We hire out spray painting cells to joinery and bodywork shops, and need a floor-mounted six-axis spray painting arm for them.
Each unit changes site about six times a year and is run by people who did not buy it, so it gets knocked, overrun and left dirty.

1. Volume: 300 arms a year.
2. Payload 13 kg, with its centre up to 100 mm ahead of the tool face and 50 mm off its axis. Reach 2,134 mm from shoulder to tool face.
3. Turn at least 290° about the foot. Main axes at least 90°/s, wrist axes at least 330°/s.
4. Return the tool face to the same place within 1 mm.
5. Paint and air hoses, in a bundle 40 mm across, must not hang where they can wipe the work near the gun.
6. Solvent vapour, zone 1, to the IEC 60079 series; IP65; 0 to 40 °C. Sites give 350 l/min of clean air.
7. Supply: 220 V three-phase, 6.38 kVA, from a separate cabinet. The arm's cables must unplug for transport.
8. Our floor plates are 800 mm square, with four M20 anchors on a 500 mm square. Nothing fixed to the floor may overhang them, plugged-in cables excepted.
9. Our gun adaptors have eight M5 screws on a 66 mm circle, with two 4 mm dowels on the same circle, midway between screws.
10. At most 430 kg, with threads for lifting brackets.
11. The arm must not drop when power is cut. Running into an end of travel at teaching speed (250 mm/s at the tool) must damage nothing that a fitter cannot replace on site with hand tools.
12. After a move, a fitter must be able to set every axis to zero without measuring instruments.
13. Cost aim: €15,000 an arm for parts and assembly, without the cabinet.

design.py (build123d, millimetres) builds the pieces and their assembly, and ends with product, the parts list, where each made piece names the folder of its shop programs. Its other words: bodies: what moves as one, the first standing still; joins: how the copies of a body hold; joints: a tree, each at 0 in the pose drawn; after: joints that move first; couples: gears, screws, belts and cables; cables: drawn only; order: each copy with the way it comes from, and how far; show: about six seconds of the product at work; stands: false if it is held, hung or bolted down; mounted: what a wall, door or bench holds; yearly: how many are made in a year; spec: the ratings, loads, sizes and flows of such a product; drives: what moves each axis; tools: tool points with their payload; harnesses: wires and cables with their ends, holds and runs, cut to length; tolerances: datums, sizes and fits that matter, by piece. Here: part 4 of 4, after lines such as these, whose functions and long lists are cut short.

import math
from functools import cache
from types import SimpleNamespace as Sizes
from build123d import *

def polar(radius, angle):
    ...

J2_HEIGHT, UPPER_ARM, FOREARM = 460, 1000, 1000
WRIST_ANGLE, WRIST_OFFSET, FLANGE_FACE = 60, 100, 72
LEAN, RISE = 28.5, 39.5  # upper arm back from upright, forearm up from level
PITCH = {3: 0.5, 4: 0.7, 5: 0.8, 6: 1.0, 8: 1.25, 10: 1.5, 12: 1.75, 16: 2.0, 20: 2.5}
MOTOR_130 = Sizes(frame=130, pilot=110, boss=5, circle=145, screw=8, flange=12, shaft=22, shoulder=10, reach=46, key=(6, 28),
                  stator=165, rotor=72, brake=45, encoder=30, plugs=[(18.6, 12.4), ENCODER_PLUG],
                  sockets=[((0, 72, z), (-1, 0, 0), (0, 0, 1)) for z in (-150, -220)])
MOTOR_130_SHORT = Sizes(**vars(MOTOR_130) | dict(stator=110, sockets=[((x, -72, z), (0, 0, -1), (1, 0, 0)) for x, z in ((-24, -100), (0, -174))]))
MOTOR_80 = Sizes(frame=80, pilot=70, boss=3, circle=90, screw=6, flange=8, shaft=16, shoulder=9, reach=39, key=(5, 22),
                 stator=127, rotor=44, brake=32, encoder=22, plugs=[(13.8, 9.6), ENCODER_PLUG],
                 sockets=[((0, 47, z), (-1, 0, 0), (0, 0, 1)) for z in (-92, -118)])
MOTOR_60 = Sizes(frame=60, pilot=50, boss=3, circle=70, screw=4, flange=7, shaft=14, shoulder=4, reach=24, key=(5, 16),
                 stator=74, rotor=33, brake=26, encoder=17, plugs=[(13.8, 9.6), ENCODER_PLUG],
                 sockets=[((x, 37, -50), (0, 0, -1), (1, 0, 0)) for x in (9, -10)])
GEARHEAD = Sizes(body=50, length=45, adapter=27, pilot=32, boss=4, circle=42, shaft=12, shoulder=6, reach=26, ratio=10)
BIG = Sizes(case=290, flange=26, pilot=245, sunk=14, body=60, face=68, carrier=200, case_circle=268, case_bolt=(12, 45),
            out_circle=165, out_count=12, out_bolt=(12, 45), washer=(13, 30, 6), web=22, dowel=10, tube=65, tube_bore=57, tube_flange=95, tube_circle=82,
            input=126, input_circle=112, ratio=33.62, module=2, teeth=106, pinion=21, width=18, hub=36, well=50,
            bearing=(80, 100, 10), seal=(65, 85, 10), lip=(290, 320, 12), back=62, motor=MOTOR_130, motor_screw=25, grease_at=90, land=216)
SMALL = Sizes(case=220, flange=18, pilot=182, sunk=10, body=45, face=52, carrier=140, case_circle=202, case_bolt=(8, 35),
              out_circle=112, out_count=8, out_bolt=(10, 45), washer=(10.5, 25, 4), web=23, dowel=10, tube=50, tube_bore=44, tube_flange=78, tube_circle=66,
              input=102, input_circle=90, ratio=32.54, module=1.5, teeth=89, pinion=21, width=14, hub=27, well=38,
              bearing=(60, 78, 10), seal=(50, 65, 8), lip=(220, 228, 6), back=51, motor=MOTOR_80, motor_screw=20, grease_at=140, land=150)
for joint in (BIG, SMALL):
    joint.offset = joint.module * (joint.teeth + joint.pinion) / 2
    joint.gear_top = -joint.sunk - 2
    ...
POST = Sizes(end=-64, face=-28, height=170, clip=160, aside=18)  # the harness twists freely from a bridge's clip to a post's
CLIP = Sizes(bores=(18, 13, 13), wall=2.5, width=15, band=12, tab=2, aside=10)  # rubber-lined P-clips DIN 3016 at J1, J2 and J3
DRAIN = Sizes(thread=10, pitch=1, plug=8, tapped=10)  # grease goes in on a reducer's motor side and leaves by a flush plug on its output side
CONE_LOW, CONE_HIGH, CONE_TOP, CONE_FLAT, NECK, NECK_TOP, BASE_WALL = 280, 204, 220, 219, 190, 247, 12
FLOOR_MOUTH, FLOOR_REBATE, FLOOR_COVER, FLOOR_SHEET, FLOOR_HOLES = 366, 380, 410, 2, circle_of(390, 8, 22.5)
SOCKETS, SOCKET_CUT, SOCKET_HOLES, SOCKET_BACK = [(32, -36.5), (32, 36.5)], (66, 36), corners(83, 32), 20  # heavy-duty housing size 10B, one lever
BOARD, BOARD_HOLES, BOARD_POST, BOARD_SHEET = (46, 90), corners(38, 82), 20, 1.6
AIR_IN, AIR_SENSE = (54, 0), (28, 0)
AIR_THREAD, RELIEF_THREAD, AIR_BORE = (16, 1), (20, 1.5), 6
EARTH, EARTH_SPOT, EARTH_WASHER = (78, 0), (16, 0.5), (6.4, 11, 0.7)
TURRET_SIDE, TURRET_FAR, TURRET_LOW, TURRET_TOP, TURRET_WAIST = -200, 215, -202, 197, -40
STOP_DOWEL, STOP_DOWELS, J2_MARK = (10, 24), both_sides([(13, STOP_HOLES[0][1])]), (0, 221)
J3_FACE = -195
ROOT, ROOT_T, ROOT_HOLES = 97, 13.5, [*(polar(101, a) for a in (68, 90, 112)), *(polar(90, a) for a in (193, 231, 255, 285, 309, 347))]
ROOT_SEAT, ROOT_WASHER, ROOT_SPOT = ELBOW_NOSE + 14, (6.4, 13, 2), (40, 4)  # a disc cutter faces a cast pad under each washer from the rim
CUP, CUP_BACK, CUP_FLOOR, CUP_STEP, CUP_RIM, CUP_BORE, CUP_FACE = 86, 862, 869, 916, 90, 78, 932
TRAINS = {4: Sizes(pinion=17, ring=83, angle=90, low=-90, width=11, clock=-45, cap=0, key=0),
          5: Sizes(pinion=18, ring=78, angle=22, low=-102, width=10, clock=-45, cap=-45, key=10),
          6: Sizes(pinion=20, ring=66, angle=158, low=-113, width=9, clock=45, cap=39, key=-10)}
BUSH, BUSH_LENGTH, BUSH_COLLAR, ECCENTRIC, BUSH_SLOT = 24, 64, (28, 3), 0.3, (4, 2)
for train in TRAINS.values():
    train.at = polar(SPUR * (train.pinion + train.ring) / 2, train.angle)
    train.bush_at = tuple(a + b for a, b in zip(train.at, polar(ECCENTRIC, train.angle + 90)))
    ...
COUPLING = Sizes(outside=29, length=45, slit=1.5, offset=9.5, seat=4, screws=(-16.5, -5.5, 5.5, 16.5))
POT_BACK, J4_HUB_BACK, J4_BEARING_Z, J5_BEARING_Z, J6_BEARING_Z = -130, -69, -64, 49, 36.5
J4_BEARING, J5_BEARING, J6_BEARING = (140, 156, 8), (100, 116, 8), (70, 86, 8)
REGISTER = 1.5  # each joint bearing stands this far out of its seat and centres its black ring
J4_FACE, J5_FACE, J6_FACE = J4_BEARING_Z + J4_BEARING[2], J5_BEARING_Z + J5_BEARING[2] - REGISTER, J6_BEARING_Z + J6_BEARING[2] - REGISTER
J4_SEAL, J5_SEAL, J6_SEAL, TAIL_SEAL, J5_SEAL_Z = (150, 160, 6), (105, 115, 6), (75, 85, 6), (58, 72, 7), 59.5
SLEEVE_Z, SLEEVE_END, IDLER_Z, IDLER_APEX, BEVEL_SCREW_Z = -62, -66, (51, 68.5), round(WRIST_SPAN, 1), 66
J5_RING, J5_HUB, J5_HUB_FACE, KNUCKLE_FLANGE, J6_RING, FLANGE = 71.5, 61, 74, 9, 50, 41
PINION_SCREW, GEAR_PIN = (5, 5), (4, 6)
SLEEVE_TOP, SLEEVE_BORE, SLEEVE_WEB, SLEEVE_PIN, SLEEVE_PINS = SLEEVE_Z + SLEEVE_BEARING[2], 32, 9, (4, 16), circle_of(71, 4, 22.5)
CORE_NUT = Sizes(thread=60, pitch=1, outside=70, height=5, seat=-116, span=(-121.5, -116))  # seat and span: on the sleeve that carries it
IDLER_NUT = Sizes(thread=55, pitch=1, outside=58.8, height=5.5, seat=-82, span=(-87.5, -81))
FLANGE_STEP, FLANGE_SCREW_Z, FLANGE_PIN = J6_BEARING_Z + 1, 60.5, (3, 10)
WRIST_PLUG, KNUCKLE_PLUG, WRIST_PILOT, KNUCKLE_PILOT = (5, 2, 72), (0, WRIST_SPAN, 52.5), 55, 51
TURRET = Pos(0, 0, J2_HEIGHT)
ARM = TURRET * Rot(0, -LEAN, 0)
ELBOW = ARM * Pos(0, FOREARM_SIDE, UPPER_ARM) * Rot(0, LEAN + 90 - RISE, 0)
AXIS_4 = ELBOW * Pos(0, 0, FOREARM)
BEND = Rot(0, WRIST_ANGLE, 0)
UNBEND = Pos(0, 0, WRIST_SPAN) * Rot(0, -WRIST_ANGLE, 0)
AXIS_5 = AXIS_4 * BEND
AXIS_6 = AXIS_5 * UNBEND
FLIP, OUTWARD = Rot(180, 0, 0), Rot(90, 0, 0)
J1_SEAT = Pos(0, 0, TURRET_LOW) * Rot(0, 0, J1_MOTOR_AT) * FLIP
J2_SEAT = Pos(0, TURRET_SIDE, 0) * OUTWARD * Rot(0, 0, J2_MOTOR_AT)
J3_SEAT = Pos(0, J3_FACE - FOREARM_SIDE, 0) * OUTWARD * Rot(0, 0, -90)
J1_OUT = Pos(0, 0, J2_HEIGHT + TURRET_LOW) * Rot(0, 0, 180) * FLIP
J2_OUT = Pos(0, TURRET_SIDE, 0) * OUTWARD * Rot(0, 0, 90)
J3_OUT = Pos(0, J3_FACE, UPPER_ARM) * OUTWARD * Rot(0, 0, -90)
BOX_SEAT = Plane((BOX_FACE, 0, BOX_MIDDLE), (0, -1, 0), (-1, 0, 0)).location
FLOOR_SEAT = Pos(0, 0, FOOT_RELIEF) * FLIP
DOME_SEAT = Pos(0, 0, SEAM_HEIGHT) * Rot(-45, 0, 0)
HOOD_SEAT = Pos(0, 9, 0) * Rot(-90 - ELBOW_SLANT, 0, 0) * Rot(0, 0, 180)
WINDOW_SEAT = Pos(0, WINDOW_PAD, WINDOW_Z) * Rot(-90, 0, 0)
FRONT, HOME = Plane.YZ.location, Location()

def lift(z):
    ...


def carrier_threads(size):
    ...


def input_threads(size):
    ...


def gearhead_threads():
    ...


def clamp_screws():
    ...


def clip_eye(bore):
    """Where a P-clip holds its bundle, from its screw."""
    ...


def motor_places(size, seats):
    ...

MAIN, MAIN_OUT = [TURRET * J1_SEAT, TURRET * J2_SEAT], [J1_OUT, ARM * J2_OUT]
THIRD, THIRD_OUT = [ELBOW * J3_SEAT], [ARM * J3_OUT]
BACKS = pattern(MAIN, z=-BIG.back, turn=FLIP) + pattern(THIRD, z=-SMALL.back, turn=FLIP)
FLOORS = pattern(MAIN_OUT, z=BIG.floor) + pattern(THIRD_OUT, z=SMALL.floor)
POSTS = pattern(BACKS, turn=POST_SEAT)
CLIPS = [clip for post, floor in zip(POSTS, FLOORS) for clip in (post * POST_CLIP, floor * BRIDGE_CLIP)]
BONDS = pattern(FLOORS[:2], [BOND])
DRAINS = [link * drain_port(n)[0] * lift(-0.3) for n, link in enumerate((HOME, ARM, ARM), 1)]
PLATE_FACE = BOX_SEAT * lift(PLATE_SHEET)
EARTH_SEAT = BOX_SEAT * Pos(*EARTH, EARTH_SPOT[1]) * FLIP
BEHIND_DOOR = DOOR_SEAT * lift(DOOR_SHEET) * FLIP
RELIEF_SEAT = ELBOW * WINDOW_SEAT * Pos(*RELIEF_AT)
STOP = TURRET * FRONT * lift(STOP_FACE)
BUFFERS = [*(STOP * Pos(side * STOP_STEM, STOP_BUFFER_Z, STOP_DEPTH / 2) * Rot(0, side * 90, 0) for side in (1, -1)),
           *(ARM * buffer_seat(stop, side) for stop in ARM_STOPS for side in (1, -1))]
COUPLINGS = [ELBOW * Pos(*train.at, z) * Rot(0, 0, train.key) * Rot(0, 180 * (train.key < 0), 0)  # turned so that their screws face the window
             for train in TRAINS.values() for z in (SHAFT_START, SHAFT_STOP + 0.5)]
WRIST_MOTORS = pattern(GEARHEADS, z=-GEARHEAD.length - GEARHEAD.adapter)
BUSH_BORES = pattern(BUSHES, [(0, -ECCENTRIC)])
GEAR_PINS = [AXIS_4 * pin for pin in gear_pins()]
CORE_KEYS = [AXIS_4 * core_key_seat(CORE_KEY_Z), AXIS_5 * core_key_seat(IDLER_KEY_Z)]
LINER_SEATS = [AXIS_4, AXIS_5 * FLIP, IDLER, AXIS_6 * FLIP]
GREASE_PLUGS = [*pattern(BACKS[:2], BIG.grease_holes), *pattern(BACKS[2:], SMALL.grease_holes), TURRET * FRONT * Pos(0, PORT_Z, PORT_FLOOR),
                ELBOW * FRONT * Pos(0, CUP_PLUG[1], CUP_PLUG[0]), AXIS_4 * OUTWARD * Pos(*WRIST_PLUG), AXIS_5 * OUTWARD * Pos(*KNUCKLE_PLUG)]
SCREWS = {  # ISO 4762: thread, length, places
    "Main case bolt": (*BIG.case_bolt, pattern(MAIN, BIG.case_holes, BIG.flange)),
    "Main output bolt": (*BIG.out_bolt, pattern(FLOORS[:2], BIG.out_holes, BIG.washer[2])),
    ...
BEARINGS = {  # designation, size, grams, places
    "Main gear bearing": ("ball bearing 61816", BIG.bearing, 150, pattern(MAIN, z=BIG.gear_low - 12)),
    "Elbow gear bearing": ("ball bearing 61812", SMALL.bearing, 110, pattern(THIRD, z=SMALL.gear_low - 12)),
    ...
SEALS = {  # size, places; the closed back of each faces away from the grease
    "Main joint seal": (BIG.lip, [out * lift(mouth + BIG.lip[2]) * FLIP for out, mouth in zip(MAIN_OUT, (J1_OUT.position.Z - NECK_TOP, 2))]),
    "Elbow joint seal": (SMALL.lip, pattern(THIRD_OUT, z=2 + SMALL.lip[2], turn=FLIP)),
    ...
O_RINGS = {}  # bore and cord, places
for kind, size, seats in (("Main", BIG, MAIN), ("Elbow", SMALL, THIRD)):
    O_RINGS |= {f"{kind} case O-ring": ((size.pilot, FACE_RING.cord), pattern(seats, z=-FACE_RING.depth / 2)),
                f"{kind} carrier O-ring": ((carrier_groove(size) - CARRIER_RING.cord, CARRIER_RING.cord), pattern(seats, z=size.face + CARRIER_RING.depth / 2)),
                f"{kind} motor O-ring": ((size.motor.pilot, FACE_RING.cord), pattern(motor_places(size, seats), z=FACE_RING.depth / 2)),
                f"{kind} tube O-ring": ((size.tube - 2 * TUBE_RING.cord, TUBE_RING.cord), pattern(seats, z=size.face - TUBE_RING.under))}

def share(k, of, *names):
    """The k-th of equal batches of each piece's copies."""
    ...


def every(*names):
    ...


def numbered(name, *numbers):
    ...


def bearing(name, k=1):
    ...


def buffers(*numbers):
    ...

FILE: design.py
def sized(n, *names):
    """Copies of main joint n, whose pieces come in two sizes."""
    return every(*(f"Elbow {name}" for name in names)) if n == 3 else share(n, 2, *(f"Main {name}" for name in names))


def servo(n, *parts):
    return [f"J{n} {part}-1" if n < 4 else f"Wrist {part}-{n - 3}" for part in parts]

def clip(k):
    """A P-clip and its screw: odd numbers on the posts, even ones on the bridges."""
    return [f"Large cable clip-{k}" if k < 3 else f"Cable clip-{k - 2}", f"Clip screw-{k}"]


def case_side(n):
    return [*sized(n, "reducer case", "case bolt", "gear bearing outer", "tube seal", "motor screw", "case O-ring", "motor O-ring"),
            *servo(n, "stator", "brake", "encoder"), *share(n, 3, "Cable post", "Post screw"), *clip(2 * n - 1), *numbered("Grease plug", 2 * n - 1, 2 * n)]


def output_side(n):
    return [*sized(n, "reducer carrier", "output bolt", "output washer", "cable tube", "tube liner", "tube O-ring", "carrier O-ring", "joint seal"),
            *share(n, 3, "Cable tube screw", "Carrier dowel", "Cable bridge", "Bridge screw", "Drain plug"), *clip(2 * n)]


def liner_end(k):
    return [("Liner bush-1", "Ring bush-1", "Liner bush-2", "Liner bush-3")[k - 1], f"Liner seal-{k}"]


def point(frame, *at):
    return [round(value, 3) for value in (frame * Pos(*at)).position]


def way(frame, *along):
    return [round(value, 6) for value in (frame * Pos(*(along or (0, 0, 1)))).position - frame.position]


# ---- What moves as one, and how
FOREARM_WASHERS = numbered("Forearm washer", *range(1, len(ROOT_HOLES) + 1))
BODIES = {
    "base": ["Base-1"],
    "turret": [*every("Turret", "Turret dome", "Dome gasket", "Dome screw", "Stop block", "Stop block screw"), *case_side(1), *case_side(2), "Grease plug-7", *buffers(1, 2),
               *numbered("Stop dowel", 1, 2)],
    "upper arm": [*every("Upper arm", *(f"{lid} lid{part}" for lid in ("Shoulder", "Elbow") for part in ("", " gasket", " screw"))), *output_side(2), *output_side(3),
                  *numbered("Test plug", 1, 2), *buffers(3, 4, 5, 6), "Earth screw-2", "Earth lock washer-4"],
    "forearm": [*every("Elbow housing", "Elbow hood", "Hood gasket", "Hood screw", "Motor plate", "Motor plate screw", "Gearhead screw", "Wrist motor screw", "Forearm",
                       "Forearm screw", "Forearm dowel", "Hose guide", "Wrist base", "Wrist dowel", "Tail seal", "J4 ring", "J4 ring screw", "J4 seal", "J4 bearing outer",
                       "Relief valve", "Window cover", "Window gasket", "Keeper screw", "Bush cap screw", *(f"J{n} eccentric bush" for n in TRAINS)),
                *case_side(3), "Grease plug-8", "Tail gasket-1", *FOREARM_WASHERS, *numbered("Window screw", 1, 2, 3, 4),
                *(f"{name}-{k}" for name in ("Wrist stator", "Wrist brake", "Wrist encoder", "Gearhead case", "Bush cap", "Pinion bearing", "Tail bearing") for k in (1, 2, 3))],
    "wrist housing": [*every("Wrist housing", "J4 gear hub", "J4 ring gear", "J4 hub screw", "J4 bearing inner", "J5 ring", "J5 ring screw", "J5 seal", "J5 bearing outer",
                             "Sleeve shim", "Sleeve bearing outer", "Bearing retainer", "Retainer screw"),
                      *numbered("Gear pin", 1, 2, 3), "Grease plug-9", "Hose liner-1", *numbered("Liner sleeve", 1, 2)],
    "knuckle": [*every("Knuckle", "Knuckle screw", "J5 hub", "J5 bevel gear", "J5 bevel screw", "J5 bearing inner", "J6 ring", "J6 ring screw", "J6 seal", "J6 bearing outer"),
                *numbered("Core bearing outer", 3, 4), "Grease plug-10", "Hose liner-2", *numbered("Liner sleeve", 3, 4)],
    "flange": [*every("Tool flange", "J6 bearing inner", "Flange shim", "Flange bevel", "Flange screw"), *liner_end(4), *numbered("Flange pin", 1, 2)],
    "J5 sleeve": [*every("J5 bevel sleeve", "J5 ring gear", "J5 gear screw", "Sleeve bearing inner"), *numbered("Sleeve pin", 1, 2, 3, 4), *numbered("Core bearing outer", 1, 2)],
    "J6 sleeve": [*every("J6 bevel sleeve", "J6 ring gear", "Core shim", "Core spacer", "Core key", "Core nut"), *liner_end(1), *numbered("Core bearing inner", 1, 2)],
    "idler": [*every("Bevel idler", "Bevel ring", "Idler spacer", "Idler nut"), "Core key-2", *numbered("Core shim", 2, 3), *numbered("Core bearing inner", 3, 4),
              *liner_end(2), *liner_end(3)],
}


def hinge(name, on, frame, moves=None, **more):
    return {"name": name, "type": "hinge", "on": on, "moves": moves or name, "at": point(frame, 0, 0, 0), "axis": way(frame), **more}


def couple(follows, drive, ratio, *between, **more):
    return {"follows": follows, "drive": drive, "ratio": ratio, "between": list(between), **more}


LEVEL, STRAIGHT = Rot(-90, 0, 0), RISE - LEAN - 90
JOINTS = [hinge("J1", "base", TURRET * lift(TURRET_LOW), "turret", range=[-162.5, 162.5]),
          hinge("J2", "turret", TURRET * Pos(0, TURRET_SIDE, 0) * LEVEL, "upper arm", range=[LEAN - 124, LEAN + 124]),
          hinge("J3", "upper arm", ARM * Pos(0, J3_FACE, UPPER_ARM) * LEVEL, "forearm", range=[STRAIGHT - 147, STRAIGHT + 147]),
          hinge("J4", "forearm", AXIS_4 * lift(J4_BEARING_Z), "wrist housing", range=[-180, 180]),
          hinge("J5", "wrist housing", AXIS_5 * lift(J5_BEARING_Z), "knuckle", range=[-180, 180]),
          hinge("J6", "knuckle", AXIS_6 * lift(J6_BEARING_Z), "flange", range=[-360, 360]),
          hinge("J5 sleeve", "wrist housing", AXIS_4 * lift(SLEEVE_Z)), hinge("J6 sleeve", "J5 sleeve", AXIS_4 * lift(SLEEVE_Z)),
          hinge("idler", "knuckle", AXIS_5 * lift(IDLER_Z[1]))]
# The wrist is a differential: the J5 shaft turns with J4 + J5, the J6 shaft with J4 + J5 + J6. A couple names only one joint
COUPLES = [couple("J5 sleeve", "J5", 1, "J5 bevel sleeve-1", "J5 bevel gear-1"), couple("idler", "J6", 1, "Bevel idler-1", "Flange bevel-1"),
           couple("J6 sleeve", "idler", 1, "J6 bevel sleeve-1", "Bevel ring-1")]
# The standoffs are clinched: pressing them in drives the door's sheet into an undercut below their heads
PRESSED = [("Forearm dowel-1", "Elbow housing-1"), ("Wrist dowel-1", "Forearm-1"), ("Hose guide-1", "Forearm-1"), ("J6 bearing inner-1", "Tool flange-1"), ("Tail seal-1", "Wrist base-1"),
           *((f"J{n} seal-1", f"J{n} ring-1") for n in TRAINS), *((f"Standoff-{k}", "Battery door-1") for k in range(1, 5)),
           ("J4 ring gear-1", "J4 gear hub-1"), *((f"Gear pin-{k}", "J4 ring gear-1") for k in (1, 2, 3)), *((f"Stop dowel-{k}", "Turret-1") for k in (1, 2)),
           *((piece, gear) for k, gear in enumerate(("J6 bevel sleeve-1", "Bevel ring-1", "Bevel idler-1", "Flange bevel-1"), 1) for piece in liner_end(k)),
           *((f"Core bearing inner-{k}", "J6 bevel sleeve-1" if k < 3 else "Bevel idler-1") for k in range(1, 5)),
           *((f"Sleeve pin-{k}", "J5 ring gear-1") for k in range(1, 5)), *((f"Flange pin-{k}", "Tool flange-1") for k in (1, 2))]
JOINS = [[f"Liner sleeve-{k}", f"Hose liner-{(k + 1) // 2}", "glue"] for k in range(1, 5)]
for n, size, seat, holder, housing, link, casting, sign in ((1, BIG, MAIN[0], "turret", "Turret-1", "base", "Base-1", 1),
                                                            (2, BIG, MAIN[1], "turret", "Turret-1", "upper arm", "Upper arm-1", -1),
                                                            (3, SMALL, THIRD[0], "forearm", "Elbow housing-1", "upper arm", "Upper arm-1", 1)):
    gear, rotor = f"J{n} gear", f"J{n} rotor"
    BODIES[gear] = [*sized(n, "centre gear", "reducer input", "gear bearing inner"), *share(n, 3, "Centre gear screw")]
    BODIES[rotor] = [*servo(n, "rotor"), *sized(n, "pinion", "key"), f"Pinion set screw-{n}"]
    JOINTS += [hinge(gear, holder, seat * lift(size.gear_low)), hinge(rotor, holder, seat * Pos(size.offset, 0, -size.back))]
    COUPLES += [couple(gear, f"J{n}", sign * size.ratio, *sized(n, "reducer input", "reducer carrier"), unit=True),
                couple(rotor, gear, -size.teeth / size.pinion, *sized(n, "pinion", "centre gear"))]
    JOINS += [[*sized(n, "tube liner", "cable tube"), "snap"]]
    PRESSED += [sized(n, "gear bearing inner", "centre gear"), (*sized(n, "tube seal"), housing), sized(n, "tube liner", "cable tube"),
                (*sized(n, "joint seal"), casting), (f"Carrier dowel-{n}", *sized(n, "reducer carrier"))]
for k, (n, train), turns in zip((1, 2, 3), TRAINS.items(), ("J4", "J5 sleeve", "J6 sleeve")):
    shaft, rotor = f"J{n} shaft", f"J{n} rotor"
    BODIES[shaft] = [f"J{n} pinion shaft-1", *share(k, 3, "Gearhead output", "Drive tube", "Coupling screw", "Pinion circlip"),
                     *(copy for name in ("Thrust washer", "Shaft stub", "Coupling") for copy in numbered(name, 2 * k - 1, 2 * k))]
    BODIES[rotor] = share(k, 3, "Wrist rotor", "Wrist key", "Gearhead input")
    JOINTS += [hinge(shaft, "forearm", BUSH_BORES[k - 1]), hinge(rotor, "forearm", WRIST_MOTORS[k - 1])]
    COUPLES += [couple(shaft, turns, -train.ring / train.pinion, f"J{n} pinion shaft-1", f"J{n} ring gear-1"),
                couple(rotor, shaft, GEARHEAD.ratio, *share(k, 3, "Gearhead input", "Gearhead output"), unit=True)]
    for end, shaft_end in ((2 * k - 1, f"Gearhead output-{k}"), (2 * k, f"J{n} pinion shaft-1")):
        JOINS += [[f"Drive tube-{k}", f"Shaft stub-{end}", "weld"], *([f"Coupling-{end}", gripped, "clamp"] for gripped in (f"Shaft stub-{end}", shaft_end))]
    PRESSED += [(cup, f"J{n} eccentric bush-1") for cup in share(k, 3, "Pinion bearing", "Tail bearing")]
JOINS += [[*pair, "press"] for pair in PRESSED]


# ---- Order of assembly
def put(frame, travel, *steps):
    """Steps that each come in along the z axis of a frame; a negative travel comes from behind."""
    return [{"put": [step] if isinstance(step, str) else step, "from": way(frame, 0, 0, math.copysign(1, travel)), "travel": abs(travel)} for step in steps]


def group(name, first, *steps):
    return [{"group": name, "steps": [{"put": [first] if isinstance(first, str) else first}, *sum(steps, [])]}]


def each(name, places, travel, *numbers):
    return [step for k in numbers for step in put(places[k - 1], travel, f"{name}-{k}")]


def reducer_steps(n, seat):
    """The bearing is pressed onto the centre gear while this lies flat on the anvil; its outer ring slides into the casting with the reducer."""
    return [*put(seat, 90, sized(n, "tube seal")),
            *group(f"J{n} reducer", sized(n, "reducer case", "reducer carrier", "reducer input"),
                   group(f"J{n} centre gear", sized(n, "centre gear"), put(seat, -30, sized(n, "gear bearing inner", "gear bearing outer"))),
                   put(seat, -50, f"@J{n} centre gear", share(n, 3, "Centre gear screw"))),
            *group(f"J{n} tube", sized(n, "cable tube"), put(seat, -140, sized(n, "tube O-ring"))),
            *put(seat, 150, sized(n, "case O-ring"), f"@J{n} reducer", sized(n, "case bolt"), f"@J{n} tube", share(n, 3, "Cable tube screw"), f"Carrier dowel-{n}"),
            *put(seat, -140, sized(n, "tube liner")), *put(seat, -40, sized(n, "motor O-ring"), numbered("Grease plug", 2 * n - 1, 2 * n))]


def post_steps(n):
    """Its clip is screwed on loosely, and opened again when the harness is laid."""
    return [*group(f"post {n}", f"Cable post-{n}", put(CLIPS[2 * n - 2], 30, *clip(2 * n - 1))), *put(BACKS[n - 1], 40, f"@post {n}", share(n, 3, "Post screw"))]


def bridge_steps(n, travel):
    return [*put(FLOORS[n - 1], travel, sized(n, "output washer"), sized(n, "output bolt"), f"Cable bridge-{n}", share(n, 3, "Bridge screw"), *clip(2 * n)),
            *each("Drain plug", DRAINS, 15, n)]


def bond_steps(n):
    return put(BONDS[n - 1], 50, f"Earth lock washer-{n + 2}", f"Earth screw-{n}")


def motor_steps(n, seat):
    return [*group(f"J{n} motor", servo(n, "stator", "rotor", "brake", "encoder"), put(seat * FRONT, 20, sized(n, "key")), put(seat, 60, sized(n, "pinion")),
                   put(seat * FRONT, -20, f"Pinion set screw-{n}")),
            *put(seat, -360, f"@J{n} motor", sized(n, "motor screw"))]


def clamp_steps(k, first, last, travel):
    """Screws of the k-th shaft's couplings, counted from the gearhead."""
    return put(COUPLINGS[2 * k - 1] * clamp_screws()[0], travel, share(k, 3, "Coupling screw")[first:last])


def gearhead_steps(k):
    """Motor, gearhead and shaft are clamped together on the bench, and go in from behind through the motor plate."""
    return [*group(f"gearmotor {k}", share(k, 3, "Gearhead case", "Gearhead input", "Gearhead output"),
                   group(f"J{k + 3} motor", servo(k + 3, "stator", "rotor", "brake", "encoder"), put(WRIST_MOTORS[k - 1] * FRONT, 20, f"Wrist key-{k}")),
                   put(ELBOW, -130, f"@J{k + 3} motor", share(k, 3, "Wrist motor screw")),
                   group(f"shaft {k}", f"Drive tube-{k}", put(ELBOW, -30, f"Shaft stub-{2 * k - 1}"), put(ELBOW, 30, f"Shaft stub-{2 * k}")),
                   put(ELBOW, 40, f"Coupling-{2 * k - 1}", f"@shaft {k}", f"Coupling-{2 * k}"), clamp_steps(k, 0, 6, 20)),
            *put(ELBOW, -660, f"@gearmotor {k}"), *put(ELBOW, 60, share(k, 3, "Gearhead screw"))]


def pinion_steps(k):
    return [*group(f"bush {k}", f"J{k + 3} eccentric bush-1", put(AXIS_4, 20, f"Pinion bearing-{k}"), put(AXIS_4, -20, f"Tail bearing-{k}")),
            *put(AXIS_4, -50, f"@bush {k}"), *put(AXIS_4, 160, f"Thrust washer-{2 * k - 1}", f"J{k + 3} pinion shaft-1"),
            *put(AXIS_4, -90, f"Bush cap-{k}", f"Thrust washer-{2 * k}", f"Pinion circlip-{k}")]


def liner_steps(k):
    return group(f"liner {k}", f"Hose liner-{k}", each("Liner sleeve", LINER_SEATS, -15, 2 * k - 1, 2 * k))


def buffer_steps(*numbers):
    return [step for k in numbers for step in put(BUFFERS[k - 1], 30, *buffers(k))]


def cover_steps(seat, *names):
    return put(seat, 260, *(every(name) for name in names))


# The robot is built on a stand that leaves the base's floor open. The metal flanges of forearm and wrist are laid in liquid sealant,
# and the gear rooms are filled with grease; neither is a piece
UNDER_NOSE = numbered("J4 ring screw", 1, 6)
ORDER = [
    {"put": ["Base-1"]}, *put(HOME, 70, "Main carrier O-ring-1", "Main joint seal-1"),
    *group("turret", "Turret-1", reducer_steps(1, MAIN[0]), reducer_steps(2, MAIN[1]), post_steps(2), post_steps(1), motor_steps(2, MAIN[1]), motor_steps(1, MAIN[0]),
           each("Grease plug", GREASE_PLUGS, 60, 7)),
    *put(HOME, 150, "@turret"), *bridge_steps(1, 50), *bond_steps(1),
    *put(STOP, 40, numbered("Stop dowel", 1, 2), "Stop block-1", every("Stop block screw")), *buffer_steps(1, 2),
    *group("upper arm", "Upper arm-1", put(MAIN[1], -80, "Main carrier O-ring-2", "Elbow carrier O-ring-1", "Main joint seal-2", "Elbow joint seal-1"),
           put(ARM * FRONT, 30, numbered("Test plug", 1, 2)), buffer_steps(3, 4, 5, 6)),
    *put(MAIN[1], 150, "@upper arm"), *bridge_steps(2, 150), *bond_steps(2),
    *group("elbow", "Elbow housing-1", put(ELBOW, 70, "Motor plate-1", every("Motor plate screw")), reducer_steps(3, THIRD[0])),
    *put(THIRD[0], -150, "@elbow"), *bridge_steps(3, 150),
    *(step for k in (2, 3, 1) for step in gearhead_steps(k)), *post_steps(3), *motor_steps(3, THIRD[0]), *put(ELBOW, 30, "Forearm dowel-1"),
    *group("forearm", "Forearm-1", put(ELBOW, 90, "Hose guide-1", "Wrist dowel-1"), each("Grease plug", GREASE_PLUGS, 20, 8)),
    *put(ELBOW, 640, "@forearm"),
    *(step for names in (FOREARM_WASHERS, every("Forearm screw")) for step in ({"put": names[:3], "path": [way(ELBOW, 0, 0, 35), way(ELBOW, 0, 60, 0)]}, *put(ELBOW, 35, names[3:]))),
    *group("wrist", "Wrist base-1", put(AXIS_4, -20, "Tail seal-1"), *(pinion_steps(k) for k in (1, 2, 3)),
           group("J4 stage", "J4 gear hub-1", put(AXIS_4, -30, "J4 ring gear-1"), each("Gear pin", GEAR_PINS, 40, 1, 2, 3),
                 put(AXIS_4, 120, "Sleeve shim-1", bearing("Sleeve bearing"), "Bearing retainer-1", every("Retainer screw"), "J5 bevel sleeve-1"),
                 put(AXIS_4, -60, "J5 ring gear-1", every("J5 gear screw"), numbered("Sleeve pin", 1, 2, 3, 4)),
                 group("J6 sleeve", "J6 bevel sleeve-1", put(AXIS_4, 20, *liner_end(1)), put(AXIS_4, -120, "Core shim-1", bearing("Core bearing"), "Core spacer-1")),
                 put(AXIS_4, 120, "@J6 sleeve"), put(AXIS_4, -60, bearing("Core bearing", 2)), each("Core key", CORE_KEYS, 40, 1),
                 put(AXIS_4, -40, "J6 ring gear-1", "Core nut-1"),
                 put(AXIS_4, 60, bearing("J4 bearing"), "J4 ring-1", "J4 seal-1", UNDER_NOSE, "Wrist housing-1"),
                 put(AXIS_4, -90, every("J4 hub screw")), each("Grease plug", GREASE_PLUGS, 20, 9)),
           put(AXIS_4, 90, "@J4 stage"),
           put(AXIS_4, -90, every("Keeper screw"), every("Bush cap screw")),  # each bush is turned until its mesh is just free, then its cap is screwed down
           group("J5 stage", "J5 hub-1", group("J5 ring", "J5 ring-1", put(AXIS_5, 20, "J5 seal-1")),
                 group("idler", "Bevel idler-1", put(AXIS_5, 20, *liner_end(3)), put(AXIS_5, -60, "Core shim-2", bearing("Core bearing", 4), "Idler spacer-1")),
                 put(AXIS_5, 70, "@idler"), put(AXIS_5, -50, bearing("Core bearing", 3), "Core shim-3"),
                 [{"put": ["Core key-2"], "path": [way(AXIS_5, 4, 0, 0), way(AXIS_5, 0, 0, -40)]}],
                 put(AXIS_5, -80, "@J5 ring", bearing("J5 bearing"), "J5 bevel gear-1"), put(AXIS_5, 60, every("J5 bevel screw")),
                 put(AXIS_5, -50, "Bevel ring-1", "Idler nut-1", *liner_end(2))),
           liner_steps(1), [{"put": ["@liner 1"], "path": [way(AXIS_4, 0, 0, 14), way(AXIS_5, 0, 0, 100)]}], liner_steps(2),
           put(AXIS_5, 90, "@J5 stage", every("J5 ring screw"), "@liner 2", "Knuckle-1"), put(AXIS_5, 18, every("Knuckle screw")), each("Grease plug", GREASE_PLUGS, 20, 10),
           group("J6 stage", "Tool flange-1", group("J6 ring", "J6 ring-1", put(AXIS_6, 20, "J6 seal-1")),
                 put(AXIS_6, -50, numbered("Flange pin", 1, 2), "@J6 ring", bearing("J6 bearing"), "Flange shim-1", "Flange bevel-1"),
                 put(AXIS_6, 50, every("Flange screw")), put(AXIS_6, -50, *liner_end(4))),
           put(AXIS_6, 50, "@J6 stage", every("J6 ring screw")), put(AXIS_4, -90, "Tail gasket-1")),
    # The round pinion tails enter their couplings in sight of the window. Until these are clamped J4 turns by hand, which bares the two screws under its nose
    *put(AXIS_4, 160, "@wrist"), *put(AXIS_4, 35, numbered("J4 ring screw", 2, 3, 4, 5)), *(step for k in (1, 2, 3) for step in clamp_steps(k, 6, 8, 90)),
    *put(ELBOW * WINDOW_SEAT, 30, "Window gasket-1", "Window cover-1", numbered("Window screw", 1, 2, 3, 4), "Relief valve-1"),
    *group("connector plate", "Connector plate-1", put(BOX_SEAT, -40, "Earth lock washer-2", "Earth stud-1", "Plate gasket-1"),
           put(BOX_SEAT, 50, "Earth lock washer-1", "Earth nut-1", numbered("Air fitting", 1, 2), every("Power socket", "Encoder socket"), every("Socket screw"))),
    *put(BOX_SEAT, 60, "@connector plate", every("Connector plate screw")),
    *group("battery door", "Battery door-1", put(BEHIND_DOOR, -20, numbered("Standoff", 1, 2, 3, 4)), put(BEHIND_DOOR, 30, "Battery board-1", every("Board screw"))),
    *put(BOX_SEAT, 60, "Door gasket-1", "@battery door", every("Door screw")),
    *put(FLOOR_SEAT, 20, "Floor gasket-1", "Floor cover-1", numbered("Floor screw", *range(1, len(FLOOR_HOLES) + 1))),
    *cover_steps(DOME_SEAT, "Dome gasket", "Turret dome", "Dome screw"), *cover_steps(ELBOW * HOOD_SEAT, "Hood gasket", "Elbow hood", "Hood screw"),
    *(step for lid in ("Shoulder lid", "Elbow lid") for step in cover_steps(OUTWARD, f"{lid} gasket", lid, f"{lid} screw")),
]

# ---- Materials, finishes and bought parts
RED, BLACK = "#e8181c paint", "#262626 paint"
MADE = {
    ("ductile iron", BLACK): ["Base"],
    ("ductile iron", RED): ["Turret", "Wrist housing", "Knuckle"],
    ("aluminium A356", RED): ["Turret dome", "Upper arm", "Elbow housing", "Elbow hood", "Forearm"],  # the foundry delivers them heat treated to T6
    ("aluminium 5052-H32", BLACK): ["Shoulder lid", "Elbow lid"],
    ("aluminium 5052-H32", RED): ["Window cover"],
    ("aluminium 6061-T6", BLACK): ["Connector plate"],
    ("aluminium 6061-T6", "aluminium"): ["Motor plate"],
    ("aluminium 6061-T6", "black anodised"): ["Wrist base"],
    ("mild steel S235", BLACK): ["Floor cover", "Battery door"],
    ("mild steel S235", "zinc steel"): ["Cable post", "Cable bridge", "Buffer sleeve"],
    ("mild steel S235", "steel"): ["Drive tube", "Sleeve shim", "Core shim", "Flange shim"],
    ("structural steel S355", "steel"): ["Shaft stub", "Bush cap"],
    ("stainless steel 420", "steel"): ["Liner sleeve"],
    ("steel C45", "steel"): ["Main cable tube", "Elbow cable tube", "J4 gear hub", "J4 eccentric bush", "J5 eccentric bush", "J6 eccentric bush", "Bearing retainer",
                             "Core spacer", "Idler spacer", "Core nut", "Idler nut"],
    ("steel C45", "blackened steel"): ["Stop block", "J5 hub", "J4 ring", "J5 ring", "J6 ring", "Tool flange"],
    ("alloy steel 42CrMo4", "steel"): ["Main centre gear", "Elbow centre gear", "J5 bevel sleeve", "J6 bevel sleeve", "J5 bevel gear", "Bevel idler",
                                       "Bevel ring", "Flange bevel"],  # from quenched and tempered bar
    ("case-hardening steel 16MnCr5", "steel"): ["Main pinion", "Elbow pinion", *(f"J{n} {piece}" for piece in ("pinion shaft", "ring gear") for n in TRAINS)],
    ("phosphor bronze", "bronze"): ["Thrust washer"],
    ("foam", "black rubber"): ["Shoulder lid gasket", "Elbow lid gasket", "Floor gasket", "Plate gasket", "Door gasket", "Dome gasket", "Hood gasket", "Tail gasket", "Window gasket"],
    ("TPU", "#6b4420 plastic"): ["Buffer"],  # 95 Shore A
    ("PTFE", "white plastic"): ["Hose guide", "Liner bush", "Ring bush"],
    ("acetal (POM)", "white plastic"): ["Main tube liner", "Elbow tube liner"],
    ("PA12", "black plastic"): ["Hose liner"],
    ("FR4", "green"): ["Battery board"],
}


def thread_list(threads, male, pitch):
    return [{"male": male, "d": size, "pitch": pitch or PITCH[size], "from": [x, y, z], "to": [x, y, z + depth]} for size, points, z, depth in threads for x, y in points]


def bought(name, grams, finish="steel", material="steel", threads=(), male=False, pitch=None, **more):
    return {"bought": name, "grams": grams, "finish": finish, "material": material, **({"threads": thread_list(threads, male, pitch)} if threads else {}), **more}


PIECES = {name: {"folder": name.lower().replace(" ", "_"), "material": material, "finish": finish} for (material, finish), names in MADE.items() for name in names}
for sleeve, name, nut in (("J6 bevel sleeve", "Core nut", CORE_NUT), ("Bevel idler", "Idler nut", IDLER_NUT)):
    PIECES[sleeve]["threads"] = thread_list([(nut.thread, [(0, 0)], nut.span[0], nut.span[1] - nut.span[0])], True, nut.pitch)
    PIECES[name]["threads"] = thread_list([(nut.thread, [(0, 0)], 0, nut.height)], False, nut.pitch)
for kind, size, name, grams in (("Main", BIG, "hollow cycloidal reducer 155C", (12600, 16400, 1500)), ("Elbow", SMALL, "hollow cycloidal reducer 50C", (6600, 6200, 800))):
    PIECES |= {f"{kind} reducer case": bought(name, grams[0]), f"{kind} reducer carrier": bought(name, grams[1], threads=carrier_threads(size)),
               f"{kind} reducer input": bought(name, grams[2], threads=input_threads(size))}
for kind, rating, holds, grams in (("J1", "2 kW 6.4 Nm 10.5 A, 3000 rpm", 16, (5200, 2300, 1800, 400)),
                                   ("J2", "3.6 kW 11.5 Nm 15 A, 3000 rpm", 16, (8300, 3700, 1800, 400)),
                                   ("J3", "1.2 kW 4 Nm 5.5 A, 3000 rpm", 5, (2550, 1150, 700, 200)), ("Wrist", "400 W 1.27 Nm 2.6 A, 3000 rpm", 1.5, (850, 400, 400, 100))):
    PIECES |= {f"{kind} {part}": bought(f"AC servo motor 220 V {rating}, with shaft seal, 24 V brake of {holds} Nm and 17-bit absolute encoder", mass, finish)
               for part, mass, finish in zip(("stator", "rotor", "brake", "encoder"), grams, (BLACK, "steel", "dark grey paint", "black plastic"))}
for name, (designation, size, grams, places) in BEARINGS.items():
    PIECES |= {f"{name} inner": bought(designation, 0.4 * grams), f"{name} outer": bought(designation, 0.6 * grams)}
FKM = {"finish": "black rubber", "material": "rubber FKM"}
PIECES |= {name: {"bought": "radial lip seal {}x{}x{} FKM".format(*size) + ", slim, made to size" * (size[1] - size[0] <= 10), **FKM} for name, (size, places) in SEALS.items()}
PIECES |= {name: {"bought": "ORING {:g}x{:g}".format(*size), **FKM} for name, (size, places) in O_RINGS.items()}
PIECES |= {name: {"bought": f"ISO4762 M{size}x{length}" + " with thread lock" * ("Earth" not in name), "finish": "zinc steel"}
           for name, (size, length, places) in SCREWS.items()}  # class 12.9, zinc flake
PLANETARY, CENTRE = "planetary gearbox 50 mm, 10:1, with clamping hub", [(0, 0)]
PIECES |= {
    "Gearhead case": bought(PLANETARY, 400, threads=gearhead_threads()), "Gearhead input": bought(PLANETARY, 100), "Gearhead output": bought(PLANETARY, 200),
    "Main key": bought("parallel key DIN 6885 A 6x6x28", 8), "Elbow key": bought("parallel key DIN 6885 A 5x5x22", 4),
    "Wrist key": bought("parallel key DIN 6885 A 5x5x16", 3), "Core key": bought("parallel key DIN 6885 A 5x5x12", 2),
    "Main output washer": bought("thick washer DIN 7349 13x30x6, 300 HV", 27), "Elbow output washer": bought("thick washer DIN 7349 10.5x25x4, 300 HV", 13),
    "Pinion set screw": {"bought": "ISO4026 M{}x{} with thread lock".format(*PINION_SCREW)},
    "Coupling": bought("rigid clamp coupling 12-12, 29 x 45, 100 Nm", 180) | {"threads": [
        {"male": False, "d": 4, "pitch": PITCH[4], "from": point(screw, 0, 0, -COUPLING.seat - COUPLING.slit / 2), "to": point(screw, 0, 0, -14)} for screw in clamp_screws()]},
    "Pinion bearing": bought("drawn cup needle bearing HK1412", 10.5), "Tail bearing": bought("drawn cup needle bearing HK1414-RS, sealed", 12),
    "Carrier dowel": {"bought": "ISO2338 10x30"}, "Forearm dowel": {"bought": "ISO2338 6x16"}, "Wrist dowel": {"bought": "ISO2338 4x16"},
    "Sleeve pin": bought("spring pin ISO 8752 {}x{}".format(*SLEEVE_PIN), 1), "Flange pin": bought("spring pin ISO 8752 {}x{}".format(*FLANGE_PIN), 0.4),
    "Gear pin": bought("spring pin ISO 8752 {}x{}".format(*GEAR_PIN), 0.4), "Stop dowel": bought("hardened dowel pin ISO 8734 {}x{}".format(*STOP_DOWEL), 15),
    "Pinion circlip": bought("circlip DIN 471 14x1", 0.5, flexible=True),
    "Grease plug": bought("sealing plug M8", 6, "zinc steel", threads=[(8, CENTRE, 0, -8)], male=True),
    "Drain plug": bought("taper plug DIN 906 M10x1, set with thread sealant", 3, "zinc steel", threads=[(DRAIN.thread, CENTRE, 0, -DRAIN.plug)], male=True, pitch=DRAIN.pitch),
    "Forearm washer": bought("hardened washer {}x{}x{}, 300 HV".format(*ROOT_WASHER), 1.6, "zinc steel"),
    **{name: bought(f"rubber-lined P-clip DIN 3016 {bore}x{CLIP.band}", 0.7 * bore, "black rubber") for name, bore in zip(("Large cable clip", "Cable clip"), CLIP.bores)},
    "Test plug": bought("sealing plug M12", 12, "zinc steel", threads=[(12, CENTRE, 0, -8)], male=True),
    "Power socket": bought("heavy-duty bulkhead socket size 10B IP65, single lever, modular, 8 contacts of 16 A, 33 of 10 A and 2 leading PE contacts", 280, "grey paint", "aluminium"),
    "Encoder socket": bought("heavy-duty bulkhead socket size 10B IP65, single lever, 42 contacts of 10 A", 260, "grey paint", "aluminium"),
    "Air fitting": bought("straight push-in fitting M16x1 for 8 mm hose", 30, "nickel", "brass", threads=[(AIR_THREAD[0], CENTRE, 0, -8)], male=True, pitch=AIR_THREAD[1]),
    "Relief valve": bought("purge relief valve M20x1.5 with spark barrier, opens at 0.02 bar", 70, "nickel", "brass",
                           threads=[(RELIEF_THREAD[0], CENTRE, 0, -12)], male=True, pitch=RELIEF_THREAD[1]),
    "Standoff": bought(f"blind self-clinching standoff BSO-M3-{BOARD_POST}", 1.7, "zinc steel", threads=[(3, CENTRE, BOARD_POST, -9.5)]),
    "Earth lock washer": bought("toothed lock washer DIN 6798 A 6.4", 0.4, "zinc steel"),
    "Earth nut": {"bought": "ISO4032 M6"}, "Floor screw": {"bought": "ISO7380 M5x10 with thread lock"},
    "Buffer screw": {"bought": "ISO7380 M5x12 with thread lock", "finish": "zinc steel"}, "Window screw": {"bought": "ISO7380 M4x12 with thread lock", "finish": "zinc steel"},
}

# ---- Wiring
# The cabinet (6.38 kVA) holds the six drives, the brake supply and the two-channel stop circuit, which cuts the drives and lets the brakes close.
# Power socket:   U, V, W and PE from each drive, 220 V: J1 10.5 A, J2 15 A, J3 5.5 A, J4 to J6 2.6 A each; three times as much for seconds.
#                 A switched 24 V pair from each drive's brake output: J1 and J2 0.9 A, J3 0.5 A, J4 to J6 0.3 A.
#                 PE from the two leading contacts to the earth stud and the base, and from a third to the upper arm; turret and elbow are earthed through their motors.
# Encoder socket: 5 V 0.15 A, an RS-485 pair and the screen from each drive, in one cable an axis. The battery board adds 3.6 V, 0.1 mA an axis.
# Air inlet:      280 l/min enter the base, pass through the three cable tubes and by all six motors, run up the forearm and leave by the relief valve
#                 at its end: five changes in two minutes, at under 0.05 bar inside. The second fitting is for the air unit's pressure switch.
def spot(frame, *at):
    return {"at": point(frame, *at), "out": way(frame), "row": way(frame, 1, 0, 0)}


def led(frame, *points):
    return [point(frame, *at) for at in points]


def earth_lug(screw, seat, *out):
    """A ring terminal between a screw's head and its toothed washer."""
    return {"on": screw, "by": "ring M6", "at": point(seat, 0, 0, EARTH_WASHER[2]), "out": way(seat, *out, 0), "row": way(seat)}


INSIDE_PLATE = [PLATE_FACE * Pos(*place) * FLIP for place in SOCKETS]
# Only the power socket's eight contacts for J1 and J2 are of 16 A, the others of 10 A
ENDS = {"power": {"on": "Connector plate-1", "drawn": "Power socket-1", "by": "heavy-duty 43", "amps": 16, **spot(INSIDE_PLATE[0], 0, 0, SOCKET_BACK)},
        "signal": {"on": "Connector plate-1", "drawn": "Encoder socket-1", "by": "heavy-duty 42", "amps": 10, "keyed": "coding pins", **spot(INSIDE_PLATE[1], 0, 0, SOCKET_BACK)},
        "battery": {"board": "Battery board-1", "ref": "J1"},
        "stud": earth_lug("Earth stud-1", EARTH_SEAT, 0, 1), "base earth": earth_lug("Earth screw-1", BONDS[0], 0.6, 0.8), "arm earth": earth_lug("Earth screw-2", BONDS[1], 1, 0)}
WIRES = [["PE", "power.42", "stud.1", "4 mm2 green-yellow flex"], ["PE", "power.43", "base earth.1", "4 mm2 green-yellow flex"],
         ["PE", "power.41", "arm earth.1", "1.5 mm2 green-yellow PTFE flex"]]
CABLES = []

for n, (motor, place, amps, brake_amps, phase, brake, plug) in enumerate((
        (MOTOR_130_SHORT, motor_places(BIG, MAIN)[0], 10.5, 0.9, 3.3, 1.5, "Mega-Fit 2x3"), (MOTOR_130, motor_places(BIG, MAIN)[1], 15, 0.9, 3.3, 1.5, "Mega-Fit 2x3"),
        (MOTOR_80, motor_places(SMALL, THIRD)[0], 5.5, 0.5, 1, 0.25, "Mini-Fit 2x3"), *((MOTOR_60, place, 2.6, 0.3, 0.5, 0.25, "Mini-Fit 2x3") for place in WRIST_MOTORS)), 1):
    for name, by, (mouth, out, row) in zip((f"motor{n}", f"encoder{n}"), (plug, "Micro-Fit 2x4"), motor.sockets):
        part = "stator" if mouth[2] > -motor.stator else "brake" if mouth[2] > -motor.stator - motor.brake else "encoder"
        ENDS[name] = {"on": servo(n, part)[0], "by": by, "keyed": "axis number on plug and motor", **spot(place * Plane(mouth, row, out).location, 0, 0, 0)}
    first = 6 * (n - 1)
    WIRES += [[net, f"power.{4 * (n - 1) + pin if pin < 5 else 18 + 2 * n + pin}", f"motor{n}.{pin}", f"{size} mm2 {colour} PTFE flex", current] for pin, (net, size, colour, current) in enumerate((
        (f"U{n}", phase, "brown", amps), (f"V{n}", phase, "black", amps), (f"W{n}", phase, "grey", amps), ("PE", phase, "green-yellow", 0),
        (f"BRAKE{n}+", brake, "red", brake_amps), (f"BRAKE{n}-", brake, "blue", brake_amps)), 1)]
    WIRES += [[f"BAT{n}", f"battery.{2 * n - 1}", f"signal.{first + 5}", "AWG26 red", 0.001], ["GND", f"battery.{2 * n}", f"signal.{first + 6}", "AWG26 black", 0.001]]
    CABLES.append({"kind": "3x2x0.14 twisted screened torsion cable", "d": 4, "from": "signal", "to": f"encoder{n}", "cores": [
        [net, str(first + pin), str(pin), colour, current] for pin, (net, colour, current) in enumerate((
            (f"+5V_J{n}", "red", 0.15), (f"GND_J{n}", "black", 0.15), (f"SD{n}+", "blue", 0.02), (f"SD{n}-", "violet", 0.02), (f"BAT{n}", "brown", 0.001), ("GND", "white", 0.001)), 1)]
        + [[f"SCREEN{n}", str(36 + n), "7", "drain", 0]]})

HOLDS = {"fork": {"at": point(CLIPS[1] * Pos(25, 0), *clip_eye(CLIP.bores[0])), "along": way(FLOORS[0], 1, 0, 0)},
         "turret fork": {"at": point(CLIPS[0] * Pos(-25, 0), *clip_eye(CLIP.bores[0])), "along": way(TURRET)}}
for k, seat in enumerate(CLIPS):
    HOLDS[f"{('post', 'bridge')[k % 2]}{k // 2 + 1}"] = {"by": clip(k + 1)[0], "at": point(seat, *clip_eye(CLIP.bores[k // 2])), "along": way(seat, 1, 0, 0)}
# From each bridge the wires swing wide into the cable tube. They lie loose there, without braid, and are clipped with the joint in the middle of its travel.
# Along the axis 370, 370 and 345 mm lie between the clips: 440, 335 and 430 degrees a metre each way, where the encoder cables bear 500
THROUGH = [led(floor, (60, 0, swing), (8, 0, swing - 35), (0, 0, 5), (0, 0, -110)) + led(post, (POST.face / 2, -5, POST.clip - 50))
           for floor, post, swing in zip(FLOORS, POSTS, (95, 75, 72))]
BRANCHES = [led(TURRET, (-40, 8, 70)), led(TURRET, (-15, 8, 75)), led(ELBOW, (-8, 128, -14), (20, 122, -8), (45, 72, -15)), led(ELBOW, (-12, 128, -8), (14, 122, 10)),
            led(ELBOW, (-8, 130, -20), (26, 128, -22), (62, 82, -12)), led(ELBOW, (-30, 130, -16), (-58, 122, -16), (-76, 72, 0))]  # from a post to each motor
# Each socket's bundle lies in one coil in the base, so that the connector plate can be drawn 150 mm off with everything on it
COILS = {"power": led(HOME, (-210, 42, 102), (-178, 88, 92), (-130, 62, 80), (-140, 10, 68), (-205, -25, 62)),
         "signal": led(HOME, (-215, -45, 90), (-185, -120, 90), (-120, -130, 105), (-110, -70, 125), (-190, -38, 133))}
RUNS = [["power", 80, "stud"], ["power", 420, *led(HOME, (-200, 40, 55), (-125, 125, 65), (-130, 130, 135)), "base earth"],
        ["bridge2", 155, *led(FLOORS[1], (190, 12, 56), (185, 42, 32), (140, 48, 8)), "arm earth"],
        ["bridge1", 560, *THROUGH[0], "post1"], ["post2", 535, *THROUGH[1][::-1], "bridge2"], ["bridge3", 505, *THROUGH[2], "post3"],
        *(["turret fork" if n < 3 else "post3", length, *BRANCHES[n - 1], f"encoder{n}"] for n, length in enumerate((165, 150, 190, 130, 225, 205), 1))]
RUNS += [{"via": via, "cover": "braid"} for via in (
    ["fork", 405, *COILS["power"], "power"], ["fork", 485, *COILS["signal"], "signal"], ["signal", 178, "battery"], ["fork", 25, "bridge1"], ["bridge2", 715, "bridge3"],
    ["post1", 25, "turret fork", 325, *led(TURRET, (-18, 8, 85), (-12, 55, 115), (15, 108, 60), (25, 70, 2)), "post2"],
    *(["turret fork" if n < 3 else "post3", length, *BRANCHES[n - 1], f"motor{n}"] for n, length in enumerate((185, 110, 200, 140, 230, 195), 1)))]

# N m rated and peak, degrees a second: the lower of what the motor gives through the gearing and what the reducer or gearhead is rated for.
RATINGS = ((890, 2600, 101.4), (1470, 3600, 105.6), (465, 1200, 130.49), (55, 115, 368.4), (48, 100, 415.38), (35, 75, 545.45))
STROKE = 0.55  # seconds for half a stroke
PAINTING = [  # three strokes over an upright panel 1.3 m ahead, with the flange kept facing it
    ((-29, 51, -16, 164, 34, -180), 1.2), ((4, 38, 1, 180, -5, -178), STROKE), ((36, 51, -12, 180, -42, -160), STROKE),
    ((33, 55, 10, 160, -47, -128), 0.5), ((-1, 44, 20, 95, -28, -81), STROKE), ((-30, 55, 0, 34, -39, -18), STROKE),
    ((-32, 72, 10, 63, -59, -44), 0.5), ((-1, 63, 29, 106, -62, -73), STROKE), ((33, 71, 17, 148, -66, -97), STROKE), ((0,) * 6, 1.3)]


def bore_limit(seat, diameter, z, size="H7", **more):
    return {"at": point(seat, 0, diameter / 2, z), "size": size, "ra": 1.6, **more}


def face_limit(seat, radius, z, place=0.02):
    return {"at": point(seat, *polar(radius, 10), z), "place": place}


def case_limits(size, seat):
    """The reducer's pilot, the gear bearing and tube seal in line with it, and the motor's pilot, which sets the centre distance."""
    return [bore_limit(seat, size.pilot, -3), bore_limit(seat, size.bearing[1], size.gear_low - 8, position=0.04), bore_limit(seat, size.seal[1], 5 - size.back, "H8", position=0.1),
            bore_limit(seat * Pos(size.offset, 0), size.motor.pilot, 3 - size.back, position=0.1)]


def carrier_limits(size, seat, mouth):
    return [bore_limit(seat, size.carrier, size.face - 3), bore_limit(seat, size.lip[1], mouth + 3, "H8", position=0.15)]


def limits(face, *features):
    """A piece's datums are the face that it seats on and its first feature."""
    return {"general": "ISO 2768-mK", "datums": [face, features[0]["at"]], "features": list(features)}


def race_limits(seat, size, z):
    """The seat of a crossed roller bearing, whose depth leaves the retainer its nip."""
    return [bore_limit(seat, size[1], z + 3), face_limit(seat, size[1] / 2 - 1, z), face_limit(seat, size[1] / 2 + 1.5, z + size[2] - REGISTER)]


TOLERANCES = {
    "Base": limits(point(J1_OUT, 0, BIG.out_circle / 2, BIG.face), *carrier_limits(BIG, J1_OUT, J1_OUT.position.Z - NECK_TOP)),
    "Turret": limits(point(J1_SEAT, 0, BIG.case_circle / 2, 0), *case_limits(BIG, J1_SEAT), *case_limits(BIG, J2_SEAT)),
    "Upper arm": limits(point(J2_OUT, 0, BIG.out_circle / 2, BIG.face), *carrier_limits(BIG, J2_OUT, 2), *carrier_limits(SMALL, J3_OUT, 2)),
    "Elbow housing": limits(point(J3_SEAT, 0, SMALL.case_circle / 2, 0), *case_limits(SMALL, J3_SEAT)),
    "Wrist base": limits(point(HOME, *polar(CUP, 10), CUP_FACE - FOREARM), *race_limits(HOME, J4_BEARING, J4_BEARING_Z), bore_limit(HOME, TAIL_SEAL[1], POT_BACK + 4, "H8"),
                         *(bore_limit(Pos(*train.bush_at), BUSH, POT_BACK + 6, position=0.05) for train in TRAINS.values())),
    "Wrist housing": limits(point(HOME, 0, J4_BEARING[0] / 2, J4_FACE), bore_limit(HOME, 2 * WRIST_PILOT, J4_FACE + 3), *race_limits(BEND, J5_BEARING, J5_BEARING_Z)),
    "Knuckle": limits(point(HOME, -J5_HUB + 4, 0, J5_HUB_FACE), bore_limit(HOME, 2 * KNUCKLE_PILOT, J5_HUB_FACE + 2), *race_limits(UNBEND, J6_BEARING, J6_BEARING_Z)),
    "together": [["Turret", "Stop block"], ["J4 gear hub", "J4 ring gear"], ["J5 bevel sleeve", "J5 ring gear"]],
}
product = {
    "name": "Six-axis spray painting robot",
    "yearly": 300,
    "pieces": PIECES,
    "bodies": BODIES,
    "joins": JOINS,
    "joints": JOINTS,
    "couples": COUPLES,
    # The J6 motor turns with J4 as well as with J5
    "drives": [{"joint": f"J{n}", "by": servo(n, "stator", "rotor"), "rated": rated, "peak": peak, "speed": speed, "brake": True, **({"with": f"J{n - 1}"} if n > 4 else {})}
               for n, (rated, peak, speed) in enumerate(RATINGS, 1)],
    "tools": [{"on": "Tool flange-1", "at": point(AXIS_6, 0, 0, FLANGE_FACE), "payload_kg": 13}],
    "harnesses": [{"name": "Arm harness", "after": "Window screw-1", "ends": ENDS, "holds": HOLDS, "runs": RUNS, "wires": WIRES, "cables": CABLES}],
    "order": ORDER,
    "tolerances": TOLERANCES,
    "show": [{"move": {f"J{n}": angle for n, angle in enumerate(pose, 1)}, "seconds": seconds, "steady": seconds == STROKE} for pose, seconds in PAINTING],
    "stands": False,
    "mounted": ["Base-1"],
    "spec": {"grams": 385000, "volts": 220, "watts": 6380, "ip": 65,
             "flows": [{"of": "air", "bar": 0.05, "in": point(PLATE_FACE, *AIR_IN, 8), "out": point(RELIEF_SEAT, 0, 0, 8), "bore": 5}]},
}
